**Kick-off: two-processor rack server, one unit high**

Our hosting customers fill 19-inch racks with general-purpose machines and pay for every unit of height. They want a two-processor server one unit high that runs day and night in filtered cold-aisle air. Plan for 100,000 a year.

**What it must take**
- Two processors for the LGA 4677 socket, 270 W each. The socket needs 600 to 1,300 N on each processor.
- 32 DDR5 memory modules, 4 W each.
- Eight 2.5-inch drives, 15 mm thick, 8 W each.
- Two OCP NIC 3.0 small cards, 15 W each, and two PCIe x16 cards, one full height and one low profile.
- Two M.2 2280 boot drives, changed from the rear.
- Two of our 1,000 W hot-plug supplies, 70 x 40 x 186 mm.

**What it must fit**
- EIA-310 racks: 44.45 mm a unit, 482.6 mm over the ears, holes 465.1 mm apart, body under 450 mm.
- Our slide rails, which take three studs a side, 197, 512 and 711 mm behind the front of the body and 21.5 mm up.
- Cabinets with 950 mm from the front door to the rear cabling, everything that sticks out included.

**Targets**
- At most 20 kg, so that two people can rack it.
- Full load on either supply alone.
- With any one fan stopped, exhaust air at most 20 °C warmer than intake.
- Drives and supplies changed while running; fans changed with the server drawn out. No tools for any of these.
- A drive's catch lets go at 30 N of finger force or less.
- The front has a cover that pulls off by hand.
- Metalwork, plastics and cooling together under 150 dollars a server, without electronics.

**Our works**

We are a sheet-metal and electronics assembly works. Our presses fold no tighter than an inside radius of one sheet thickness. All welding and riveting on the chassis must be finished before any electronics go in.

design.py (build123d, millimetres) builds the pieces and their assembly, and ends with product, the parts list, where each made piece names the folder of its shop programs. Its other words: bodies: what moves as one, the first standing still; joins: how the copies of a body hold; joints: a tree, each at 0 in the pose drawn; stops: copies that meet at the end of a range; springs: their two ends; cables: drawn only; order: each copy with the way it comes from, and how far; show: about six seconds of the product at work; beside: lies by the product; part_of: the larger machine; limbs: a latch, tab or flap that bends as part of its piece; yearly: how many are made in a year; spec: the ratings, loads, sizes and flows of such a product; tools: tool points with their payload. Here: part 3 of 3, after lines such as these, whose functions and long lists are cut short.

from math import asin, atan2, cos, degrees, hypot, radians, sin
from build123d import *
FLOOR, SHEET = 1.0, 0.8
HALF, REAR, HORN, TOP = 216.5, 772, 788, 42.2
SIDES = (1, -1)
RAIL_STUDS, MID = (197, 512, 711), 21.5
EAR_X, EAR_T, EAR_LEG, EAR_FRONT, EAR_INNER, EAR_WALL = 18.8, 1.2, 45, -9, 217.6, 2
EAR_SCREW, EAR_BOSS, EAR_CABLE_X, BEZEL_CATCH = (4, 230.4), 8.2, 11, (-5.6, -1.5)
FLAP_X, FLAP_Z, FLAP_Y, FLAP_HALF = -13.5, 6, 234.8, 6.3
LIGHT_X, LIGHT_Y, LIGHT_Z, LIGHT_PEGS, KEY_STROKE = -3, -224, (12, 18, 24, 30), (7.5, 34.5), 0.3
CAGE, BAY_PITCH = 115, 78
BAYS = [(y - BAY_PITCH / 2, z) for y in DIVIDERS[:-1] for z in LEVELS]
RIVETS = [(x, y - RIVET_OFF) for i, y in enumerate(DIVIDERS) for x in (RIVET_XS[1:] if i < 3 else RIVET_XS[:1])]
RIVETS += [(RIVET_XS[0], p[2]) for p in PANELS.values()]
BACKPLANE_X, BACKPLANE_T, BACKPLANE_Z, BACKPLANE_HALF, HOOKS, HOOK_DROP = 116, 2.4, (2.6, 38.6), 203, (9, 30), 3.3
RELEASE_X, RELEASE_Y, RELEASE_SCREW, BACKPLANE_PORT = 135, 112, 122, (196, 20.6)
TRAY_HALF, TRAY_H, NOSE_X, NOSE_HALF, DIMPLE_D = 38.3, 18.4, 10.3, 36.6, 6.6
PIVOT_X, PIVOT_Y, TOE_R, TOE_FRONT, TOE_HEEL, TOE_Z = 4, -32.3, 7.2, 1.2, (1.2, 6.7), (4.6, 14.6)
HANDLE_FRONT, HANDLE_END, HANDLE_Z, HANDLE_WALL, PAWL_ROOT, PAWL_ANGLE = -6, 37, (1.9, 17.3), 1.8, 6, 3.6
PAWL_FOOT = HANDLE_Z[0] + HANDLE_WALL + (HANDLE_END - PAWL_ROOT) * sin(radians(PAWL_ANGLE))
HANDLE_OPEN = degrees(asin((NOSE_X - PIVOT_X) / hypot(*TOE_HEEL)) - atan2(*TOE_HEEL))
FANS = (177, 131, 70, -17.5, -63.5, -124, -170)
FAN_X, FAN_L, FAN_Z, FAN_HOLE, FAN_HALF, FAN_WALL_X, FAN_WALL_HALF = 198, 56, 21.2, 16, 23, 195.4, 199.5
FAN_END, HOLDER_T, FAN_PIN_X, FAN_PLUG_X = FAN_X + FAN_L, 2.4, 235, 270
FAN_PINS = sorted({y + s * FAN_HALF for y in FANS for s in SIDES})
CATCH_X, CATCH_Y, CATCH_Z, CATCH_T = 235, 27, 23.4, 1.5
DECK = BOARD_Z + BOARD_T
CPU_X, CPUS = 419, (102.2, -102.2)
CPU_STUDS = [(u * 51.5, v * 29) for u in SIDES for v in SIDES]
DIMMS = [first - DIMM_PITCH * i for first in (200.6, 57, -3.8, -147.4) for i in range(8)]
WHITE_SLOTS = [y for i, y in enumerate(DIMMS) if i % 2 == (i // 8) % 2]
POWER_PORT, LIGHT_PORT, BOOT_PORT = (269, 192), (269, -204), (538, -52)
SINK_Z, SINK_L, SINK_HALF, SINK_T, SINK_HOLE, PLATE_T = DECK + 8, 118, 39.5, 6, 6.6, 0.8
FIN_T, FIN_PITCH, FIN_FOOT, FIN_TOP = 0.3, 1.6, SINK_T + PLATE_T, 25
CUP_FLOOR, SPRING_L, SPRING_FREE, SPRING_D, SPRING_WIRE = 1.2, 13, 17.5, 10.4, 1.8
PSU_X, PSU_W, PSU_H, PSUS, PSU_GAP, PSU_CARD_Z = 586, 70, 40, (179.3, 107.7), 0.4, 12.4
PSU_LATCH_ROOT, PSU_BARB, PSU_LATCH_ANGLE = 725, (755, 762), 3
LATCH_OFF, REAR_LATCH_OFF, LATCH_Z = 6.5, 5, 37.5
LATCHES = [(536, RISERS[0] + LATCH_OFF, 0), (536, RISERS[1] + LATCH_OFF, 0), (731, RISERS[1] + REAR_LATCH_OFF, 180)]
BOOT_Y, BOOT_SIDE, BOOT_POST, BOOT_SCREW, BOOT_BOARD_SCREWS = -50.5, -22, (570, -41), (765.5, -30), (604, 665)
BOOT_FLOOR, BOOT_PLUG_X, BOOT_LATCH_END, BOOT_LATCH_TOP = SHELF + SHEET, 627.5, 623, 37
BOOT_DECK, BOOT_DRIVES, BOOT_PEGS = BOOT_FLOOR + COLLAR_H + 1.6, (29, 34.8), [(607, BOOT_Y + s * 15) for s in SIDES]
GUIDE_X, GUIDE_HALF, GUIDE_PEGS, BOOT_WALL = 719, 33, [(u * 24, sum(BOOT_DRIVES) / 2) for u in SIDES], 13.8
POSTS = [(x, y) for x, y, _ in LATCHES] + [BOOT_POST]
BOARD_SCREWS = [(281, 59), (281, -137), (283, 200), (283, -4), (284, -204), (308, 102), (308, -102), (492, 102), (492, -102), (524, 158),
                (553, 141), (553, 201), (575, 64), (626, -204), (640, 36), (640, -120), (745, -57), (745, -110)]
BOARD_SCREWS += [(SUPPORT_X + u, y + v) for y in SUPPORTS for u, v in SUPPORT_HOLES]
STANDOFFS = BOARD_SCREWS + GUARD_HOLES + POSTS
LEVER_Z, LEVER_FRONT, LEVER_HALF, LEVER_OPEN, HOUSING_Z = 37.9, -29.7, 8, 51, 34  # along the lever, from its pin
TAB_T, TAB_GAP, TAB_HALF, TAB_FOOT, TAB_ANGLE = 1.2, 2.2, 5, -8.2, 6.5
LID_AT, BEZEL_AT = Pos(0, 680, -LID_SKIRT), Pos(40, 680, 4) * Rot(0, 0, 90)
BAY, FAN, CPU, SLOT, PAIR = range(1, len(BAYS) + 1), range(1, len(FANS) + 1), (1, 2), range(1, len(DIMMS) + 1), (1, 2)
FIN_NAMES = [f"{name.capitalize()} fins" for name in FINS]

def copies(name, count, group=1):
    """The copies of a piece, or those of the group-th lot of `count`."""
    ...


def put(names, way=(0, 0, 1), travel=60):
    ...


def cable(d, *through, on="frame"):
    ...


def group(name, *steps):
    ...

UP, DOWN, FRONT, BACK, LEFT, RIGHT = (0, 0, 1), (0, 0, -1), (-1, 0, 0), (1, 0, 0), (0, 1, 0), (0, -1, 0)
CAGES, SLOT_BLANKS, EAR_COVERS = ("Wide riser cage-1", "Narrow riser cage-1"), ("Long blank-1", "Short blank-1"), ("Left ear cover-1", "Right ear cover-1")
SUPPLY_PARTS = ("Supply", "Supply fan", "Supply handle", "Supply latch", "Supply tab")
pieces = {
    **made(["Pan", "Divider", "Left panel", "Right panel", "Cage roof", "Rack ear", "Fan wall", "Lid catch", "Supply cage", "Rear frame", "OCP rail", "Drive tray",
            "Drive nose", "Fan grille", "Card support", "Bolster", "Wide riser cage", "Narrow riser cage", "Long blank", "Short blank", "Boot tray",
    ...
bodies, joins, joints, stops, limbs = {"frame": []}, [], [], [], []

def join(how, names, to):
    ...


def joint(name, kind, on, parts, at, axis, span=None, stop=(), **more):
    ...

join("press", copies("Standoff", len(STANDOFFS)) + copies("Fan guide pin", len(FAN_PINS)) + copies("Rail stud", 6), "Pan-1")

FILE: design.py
join("weld", copies("Divider", 5) + copies("Rack ear", 2) + copies("OCP rail", 2), "Pan-1")
join("weld", ["Left panel-1", "Right panel-1", "Cage roof-1", "Fan wall-1", "Lid catch-1", "Supply cage-1", "Rear frame-1"], "Pan-1")
join("glue", copies("Cable clip", 2), "Pan-1")
join("glue", copies("Foam block", 2), "Pan-1")
join("snap", "Grommet-1", "Pan-1")
join("press", "Catch pin-1", "Lid catch-1")
join("stake", "Left fascia-1", "Left panel-1")
join("stake", "Right fascia-1", "Right panel-1")
join("stake", "Right ear cover-1", "Light board-1")
join("solder", "Power switch-1", "Light board-1")
join("solder", copies("Drive socket", len(BAYS)), "Backplane-1")
ON_BOARD = [*copies("Fan header", len(FANS)), *copies("Processor socket", 2), *copies("Memory socket", len(DIMMS)), "Chipset-1", *copies("Riser socket", 2),
            *copies("Supply socket", 2), *copies("Core regulator", 2)]
join("solder", ON_BOARD + copies("OCP socket", 2), "Main board-1")
join("snap", copies("Push pin", 2), "Main board-1")
join("weld", ["Boot tray-1", "Boot cover-1"], "Boot cage-1")

join("stake", "Boot latch-1", "Boot tray-1")
join("stake", copies("Boot guide", 2), "Boot cage-1")
join("solder", "Boot socket-1", "Boot board-1")
join("press", copies("Lid pin", 8), "Lid-1")

join("stake", copies("Bezel cap", 2), "Bezel-1")
for i in SLOT:
    join("snap", f"Memory-{i}", f"Memory socket-{i}")
for i in CPU:
    join("press", copies("Socket stud", 4, i), f"Backplate-{i}")
    join("solder", [f"Fin plate-{i}", *copies("Outer heat pipe", 2, i), *copies("Inner heat pipe", 2, i)], f"Sink base-{i}")
    join("solder", [f"{name}-{i}" for name in FIN_NAMES[:-1]] + copies("Outer heat pipe", 2, i) + copies("Inner heat pipe", 2, i), f"Fin plate-{i}")
    join("solder", [f"Outer heat pipe-{2 * i}", f"Inner heat pipe-{2 * i}"], f"Tip fins-{i}")
    join("solder", f"Card socket-{i}", f"Riser board-{i}")
for i in range(1, 9):
    join("snap", f"Tilt wire-{i}", f"Nut cup-{i}")

for i, (y, z) in zip(BAY, BAYS):
    parts = [f"Drive tray-{i}", f"Drive nose-{i}", f"Drive-{i}", *copies("Drive screw", 4, i)]
    joint(f"drive {i}", "slide", "frame", parts, (0, y, z), FRONT, [0, 125], [(0, f"Drive-{i}", f"Drive socket-{i}")], comes_out=True, after={f"handle {i}": HANDLE_OPEN})
    joint(f"handle {i}", "hinge", f"drive {i}", [f"Drive handle-{i}", f"Handle pin-{i}"], (PIVOT_X, y + PIVOT_Y, z + TRAY_H / 2), UP, [0, HANDLE_OPEN],
          [(v, f"Drive handle-{i}", f"Drive nose-{i}") for v in (0, HANDLE_OPEN)], after={f"pawl {i}": PAWL_ANGLE})
    limbs.append({"name": f"pawl {i}", "of": f"Drive handle-{i}", "box": [[-7, PAWL_ROOT, PAWL_FOOT - 0.3], [8, HANDLE_END + 1, TRAY_H + 1]],
                  "at": [0, y + PAWL_ROOT, z + HANDLE_Z[1] - HANDLE_WALL / 2], "axis": list(FRONT), "range": [0, PAWL_ANGLE]})
    join("weld", f"Drive nose-{i}", f"Drive tray-{i}")
    join("press", f"Handle pin-{i}", f"Drive handle-{i}")
for i, y in zip(FAN, FANS):
    parts = [f"Fan-{i}", f"Fan grille-{i}", f"Fan holder-{i}", f"Fan plug-{i}", *copies("Fan screw", 2, i)]
    joint(f"fan {i}", "slide", "frame", parts, (FAN_PIN_X, y, FLOOR), UP, [0, 55], [(0, f"Fan holder-{i}", "Pan-1")], comes_out=True)
    for k, rotor_copy in enumerate(copies("Fan rotor", 2, i)):
        joint(f"rotor {i}{'ab'[k]}", "hinge", f"fan {i}", [rotor_copy], (FAN_X + FAN_L / 2, y, FAN_Z), (BACK, FRONT)[k])
    join("snap", f"Fan plug-{i}", f"Fan holder-{i}")
for i, y in zip(PAIR, PSUS):
    joint(f"supply {i}", "slide", "frame", [f"{name}-{i}" for name in SUPPLY_PARTS[:3]], (REAR, y, MID), BACK, [0, 210], [(0, f"Supply-{i}", f"Supply socket-{i}")],
          comes_out=True, after={f"supply latch {i}": PSU_LATCH_ANGLE})
    joint(f"supply latch {i}", "hinge", f"supply {i}", [f"Supply latch-{i}", f"Supply tab-{i}"], (PSU_LATCH_ROOT, y + PSU_W / 2 - 0.5, MID), DOWN, [0, PSU_LATCH_ANGLE],
          [(PSU_LATCH_ANGLE, f"Supply latch-{i}", f"Supply-{i}")], flexes=f"Supply latch-{i}")
for i, z in zip(PAIR, BOOT_DRIVES):  # the latch in the bought drive's tab is left out
    joint(f"boot drive {i}", "slide", "frame", [f"Boot drive-{i}", f"Boot drive tab-{i}"], (GUIDE_X, BOOT_Y, z), BACK, [0, 110], [(0, f"Boot drive-{i}", "Boot socket-1")], comes_out=True)
joint("power", "slide", "frame", ["Power button-1"], (EAR_FRONT, LIGHT_Y, LIGHT_Z[-1]), BACK, [0, KEY_STROKE], [(KEY_STROKE, "Power button-1", "Power switch-1")])
for i, s in zip(PAIR, SIDES):
    joint(f"flap {i}", "hinge", "frame", [f"Ear flap-{i}", f"Flap pin-{i}"], (FLAP_X, s * FLAP_Y, FLAP_Z), RIGHT, [0, 90], holds_by=[f"Flap pin-{i}", EAR_COVERS[i - 1]])
    join("press", f"Flap pin-{i}", f"Ear flap-{i}")
    join("press", f"Rack screw-{i}", f"Rack ear-{i}")
for i, (x, y, turn) in enumerate(LATCHES, 1):
    joint(f"wing {i}", "hinge", "frame", [f"Latch wing-{i}", f"Wing pin-{i}"], (x, y, LATCH_Z), FRONT if turn else BACK, [0, 90], holds_by=[f"Wing pin-{i}", f"Latch screw-{i}"])
    join("press", f"Wing pin-{i}", f"Latch wing-{i}")
joint("lid", "slide", "frame", ["Lid-1", *copies("Lid pin", 8), "Lever housing-1", *copies("Lid rivet", 4)], LID_AT.position, UP, [0, 50], loose=True)
joint("bezel", "slide", "frame", ["Bezel-1", *copies("Bezel cap", 2)], BEZEL_AT.position, UP, [0, 50], loose=True)
joint("lid lever", "hinge", "lid", ["Lid lever-1", "Lever pin-1"], (LID_AT * Pos(CATCH_X, CATCH_Y, LEVER_Z)).position, LEFT, [0, LEVER_OPEN],
      [(LEVER_OPEN, "Lid lever-1", "Lever housing-1")], holds_by="hand", after={"lever tab": TAB_ANGLE})
limbs.append({"name": "lever tab", "of": "Lid lever-1", "box": [[LEVER_FRONT - 2, -9, TAB_FOOT + 0.3], [LEVER_FRONT + TAB_T + TAB_GAP / 2, 9, 6]],
              "at": list((LID_AT * Pos(CATCH_X + LEVER_FRONT + TAB_T / 2, CATCH_Y, LEVER_Z + TAB_FOOT)).position), "axis": list(LEFT), "range": [0, TAB_ANGLE]})
join("press", "Lever pin-1", "Lid lever-1")
limbs.append({"name": "release", "of": "Backplane release-1", "box": [[CAGE, 100, 9], [150, RELEASE_Y + 1, TOP]], "at": [RELEASE_X, RELEASE_Y - 1.2, 9], "axis": list(BACK), "range": [0, 7.5]})

# The data cables from the drive ports to the backplane are left off
# Leads; the long ones pass under the foam blocks
cables = [cable(2.6, ((POWER_PORT[0], POWER_PORT[1] + 3 * s, DECK + 9), UP), ((FAN_END, y, 12), (-1, 0, -1)), ((222, y, 2.5), FRONT), ((188, y, 2.5), FRONT),
                ((BACKPLANE_X + BACKPLANE_T + 3, BACKPLANE_PORT[0] + 2 * s, BACKPLANE_PORT[1]), FRONT)) for s, y in ((1, 213.4), (-1, 210.4))]
cables += [cable(2.6, ((*LIGHT_PORT, DECK + 6), UP), ((FAN_END, -212, 12), (-1, 0, -1)), ((222, -212, 2.5), FRONT), ((120, -212, 2.5), FRONT), ((24, -208, MID), FRONT),
                 ((EAR_CABLE_X, -HALF, MID), RIGHT), ((LIGHT_X + 4, LIGHT_Y, MID), FRONT)),
           cable(2.6, ((*BOOT_PORT, DECK + 6), UP), ((580, BOOT_Y - 4.5, 28), BACK), ((600, BOOT_Y - 4.5, 28), BACK), ((619, BOOT_Y - 3, 32), BACK), ((BOOT_PLUG_X, BOOT_Y - 3, BOOT_DECK + 5), DOWN))]
cables += [cable(1.4, ((FAN_END - 3, y - 17.5, FAN_Z + 7.2 - 1.6 * k), (1, 1, 0)), ((FAN_END + HOLDER_T, y - 14, FAN_Z + 6 - 1.6 * k), BACK),
                 ((FAN_PLUG_X - 6.5, y - FAN_HALF + 1 + 2 * k, 25), DOWN), on=f"fan {i}") for i, y in zip(FAN, FANS) for k in (0, 1)]
springs = [{"copy": f"Sink spring-{i}", **{end: ["frame", [CPU_X + u, y + v, SINK_Z + FIN_FOOT + CUP_FLOOR + z]] for end, z in (("from", 0), ("to", SPRING_L))}}
           for i, (y, (u, v)) in enumerate(((y, stud) for y in CPUS for stud in CPU_STUDS), 1)]

order = [
    put("Pan-1"), put(copies("Standoff", len(STANDOFFS)) + copies("Fan guide pin", len(FAN_PINS)), DOWN, 20),
    put(copies("Rail stud", 3), LEFT, 10), put(copies("Rail stud", 3, 2), RIGHT, 10),
    put(copies("Divider", 5)), put(["Left panel-1", "Right panel-1"], FRONT), put("Rack ear-1", LEFT), put("Rack ear-2", RIGHT), put("Cage roof-1"),
    put(copies("Roof rivet", len(RIVETS))), put("Fan wall-1"), group("catch", put("Lid catch-1"), put("Catch pin-1")), put("@catch"), put(copies("OCP rail", 2), BACK, 130),
    put("Supply cage-1"), put("Rear frame-1", BACK), put("Grommet-1", RIGHT, 10), put(["Left fascia-1", "Right fascia-1"], FRONT), put(copies("Rack screw", 2), FRONT),
    group("left ear", put(EAR_COVERS[0]), put("Ear flap-1", FRONT), put("Flap pin-1", LEFT)),
    group("lights", put("Light board-1"), put(["Power switch-1", "Power button-1"], FRONT)),
    group("right ear", put("@lights"), put(EAR_COVERS[1], FRONT), put("Ear flap-2", FRONT), put("Flap pin-2", RIGHT)),
    put("@left ear", FRONT), put("@right ear", FRONT), put(copies("Ear screw", 2)),
    group("backplane", put("Backplane-1"), put(copies("Drive socket", len(BAYS)), FRONT)),
    {"put": ["@backplane"], "path": [[0, 0, HOOK_DROP], [12, 0, 0], [0, 0, 50]]}, put("Backplane release-1"), put("Release screw-1"),
    *[group(f"backplate {i}", put(f"Backplate-{i}"), put(copies("Socket stud", 4, i), DOWN), put(f"Backplate film-{i}")) for i in CPU],
    group("board", put("Main board-1"), put(ON_BOARD + copies("Ejector", 2 * len(WHITE_SLOTS))), put(copies("OCP socket", 2)),
          *[put(f"@backplate {i}", DOWN) for i in CPU], put(copies("Bolster", 2)), put(copies("Bolster screw", 4)), put("Chipset sink-1"), put(copies("Push pin", 2))),
    {"put": ["@board"], "path": [[-13, 0, 0], [0, 0, 60]]},
    put(copies("Card support", 2) + copies("Cable guard", 2) + copies("Post", len(POSTS))), put(copies("Board screw", len(BOARD_SCREWS)) + copies("Guard screw", 4)),
    put(copies("Processor", 2)), put(copies("Processor carrier", 2)),
]
for i in CPU:
    order += [group(f"sink {i}", put(f"Sink base-{i}"), *[put(pipe) for pipe in copies("Outer heat pipe", 2, i) + copies("Inner heat pipe", 2, i)], put(f"Fin plate-{i}"),
                    *[put(f"{name}-{i}") for name in FIN_NAMES], put(copies("Nut cup", 4, i)), put(copies("Tilt wire", 4, i)), put(copies("Sink spring", 4, i))),
              put(f"@sink {i}"), put(copies("Sink nut", 4, i))]
order += [put(copies("Memory", len(DIMMS)) + copies("Memory chips", len(DIMMS))), put(copies("OCP card", 2), BACK, 130), put(copies("OCP screw", 2), BACK)]
for i in PAIR:
    order += [group(f"riser board {i}", put(f"Riser board-{i}"), put(f"Card socket-{i}", RIGHT)),
              group(f"riser {i}", put(CAGES[i - 1]), {"put": [f"@riser board {i}"], "path": [[0, -3, 0], [0, 0, -40]]}, put(copies("Riser screw", 2, i), RIGHT, 140),
                    {"put": [SLOT_BLANKS[i - 1]], "path": [[-0.1, -0.5, 0], [0, 0, -30]]}, put(f"Blank screw-{i}", RIGHT)), put(f"@riser {i}")]
for i in range(1, len(LATCHES) + 1):
    order += [group(f"latch {i}", put(f"Latch screw-{i}"), put(f"Latch wing-{i}"), put(f"Wing pin-{i}", BACK)), put(f"@latch {i}")]
order += [group("boot board", put("Boot board-1"), put("Boot socket-1")),
          group("boot", put("Boot tray-1"), put("Boot cage-1"), put("Boot cover-1"),
                *[{"put": [f"Boot guide-{i}"], "path": [[0, -5 * s, 0], [-130, 0, 0]]} for i, s in zip(PAIR, SIDES)], put("@boot board", FRONT, 130), put(copies("Boot screw", 2)), put("Boot latch-1"),
                {"put": copies("Boot drive", 2) + copies("Boot drive tab", 2), "from": list(BACK), "travel": 110}),
          put("@boot"), put(copies("Boot screw", 2, 2)), put(copies("Cable clip", 2)),
          {"put": ["Foam block-1"], "path": [[0, -5, 0], [0, 0, 50]]}, {"put": ["Foam block-2"], "path": [[0, 5, 0], [0, 0, 50]]}]
for i in FAN:
    order += [group(f"fan {i}", put([f"Fan-{i}", *copies("Fan rotor", 2, i)]), put(f"Fan holder-{i}", BACK), put(f"Fan grille-{i}", FRONT),
                    put(copies("Fan screw", 2, i), BACK, 70), put(f"Fan plug-{i}", BACK)), put(f"@fan {i}")]
for i in PAIR:
    order += [put([f"{name}-{i}" for name in SUPPLY_PARTS], BACK, 210)]
for i in BAY:
    order += [group(f"carrier {i}", put(f"Drive tray-{i}"), put(f"Drive nose-{i}"), put(f"Drive handle-{i}", FRONT), put(f"Handle pin-{i}"), put(f"Drive-{i}"),
                    put(copies("Drive screw", 4, i), DOWN))]
order += [put([f"@carrier {i}" for i in BAY], FRONT, 125)]  # they go in with their handles open, which are then shut
order += [group("lever", put("Lever housing-1"), put("Lid lever-1"), put("Lever pin-1", LEFT)),
          group("lid", put("Lid-1"), put(copies("Lid pin", 4), LEFT, 10), put(copies("Lid pin", 4, 2), RIGHT, 10), put("@lever", DOWN), put(copies("Lid rivet", 4))), put("@lid"),
          group("bezel", put("Bezel-1"), put(copies("Bezel cap", 2))), put("@bezel")]

product = {
    "name": "1U dual-socket rack server", "yearly": 100000, "pieces": pieces, "bodies": bodies, "joins": joins, "joints": joints, "stops": stops, "limbs": limbs, "order": order,
    "cables": cables, "springs": springs, "beside": ["Lid-1", "Bezel-1", *copies("Bezel cap", 2)], "part_of": "19 inch rack",
    "show": [{"move": {"pawl 4": PAWL_ANGLE, "supply latch 2": PSU_LATCH_ANGLE}, "seconds": 0.3},
             {"move": {"handle 4": HANDLE_OPEN, "flap 1": 90, "flap 2": 90, "wing 1": 90, "wing 2": 90}, "seconds": 0.7},
             {"move": {"drive 4": 100, "supply 2": 130, "fan 3": 50}, "seconds": 1.3}, {"move": {"drive 4": 0, "supply 2": 0, "fan 3": 0}, "seconds": 1.3},
             {"move": {"handle 4": 0, "flap 1": 0, "flap 2": 0, "wing 1": 0, "wing 2": 0}, "seconds": 0.7}, {"move": {"pawl 4": 0, "supply latch 2": 0}, "seconds": 0.3},
             {"move": {"power": KEY_STROKE}, "seconds": 0.2}, {"move": {"power": 0}, "seconds": 0.2},
             {"light": True, "move": {f"rotor {i}{k}": 1440 for i in FAN for k in "ab"}, "seconds": 1.5, "steady": True}],
    "spec": {"mates": [["Rack ear-1", "rack 19 1U"], ["Drive-1", "drive 2.5"], ["Memory-1", "DIMM"], ["Fan-1", "fan 40"], ["OCP card-1", "OCP NIC"], ["Supply-1", "C14"],
                       ["Long blank-1", "PCIe bracket"], ["Boot drive-1", "M.2 card"]],
             "swap": {"pull": list(FRONT), "grip": "Drive handle-1", "release": "pawl 1", "tools": False},
             "air": {"in": list(FRONT), "watts": 960, "rise": 15}, "volts": 230, "watts": 1000, "grams": 15000},
}
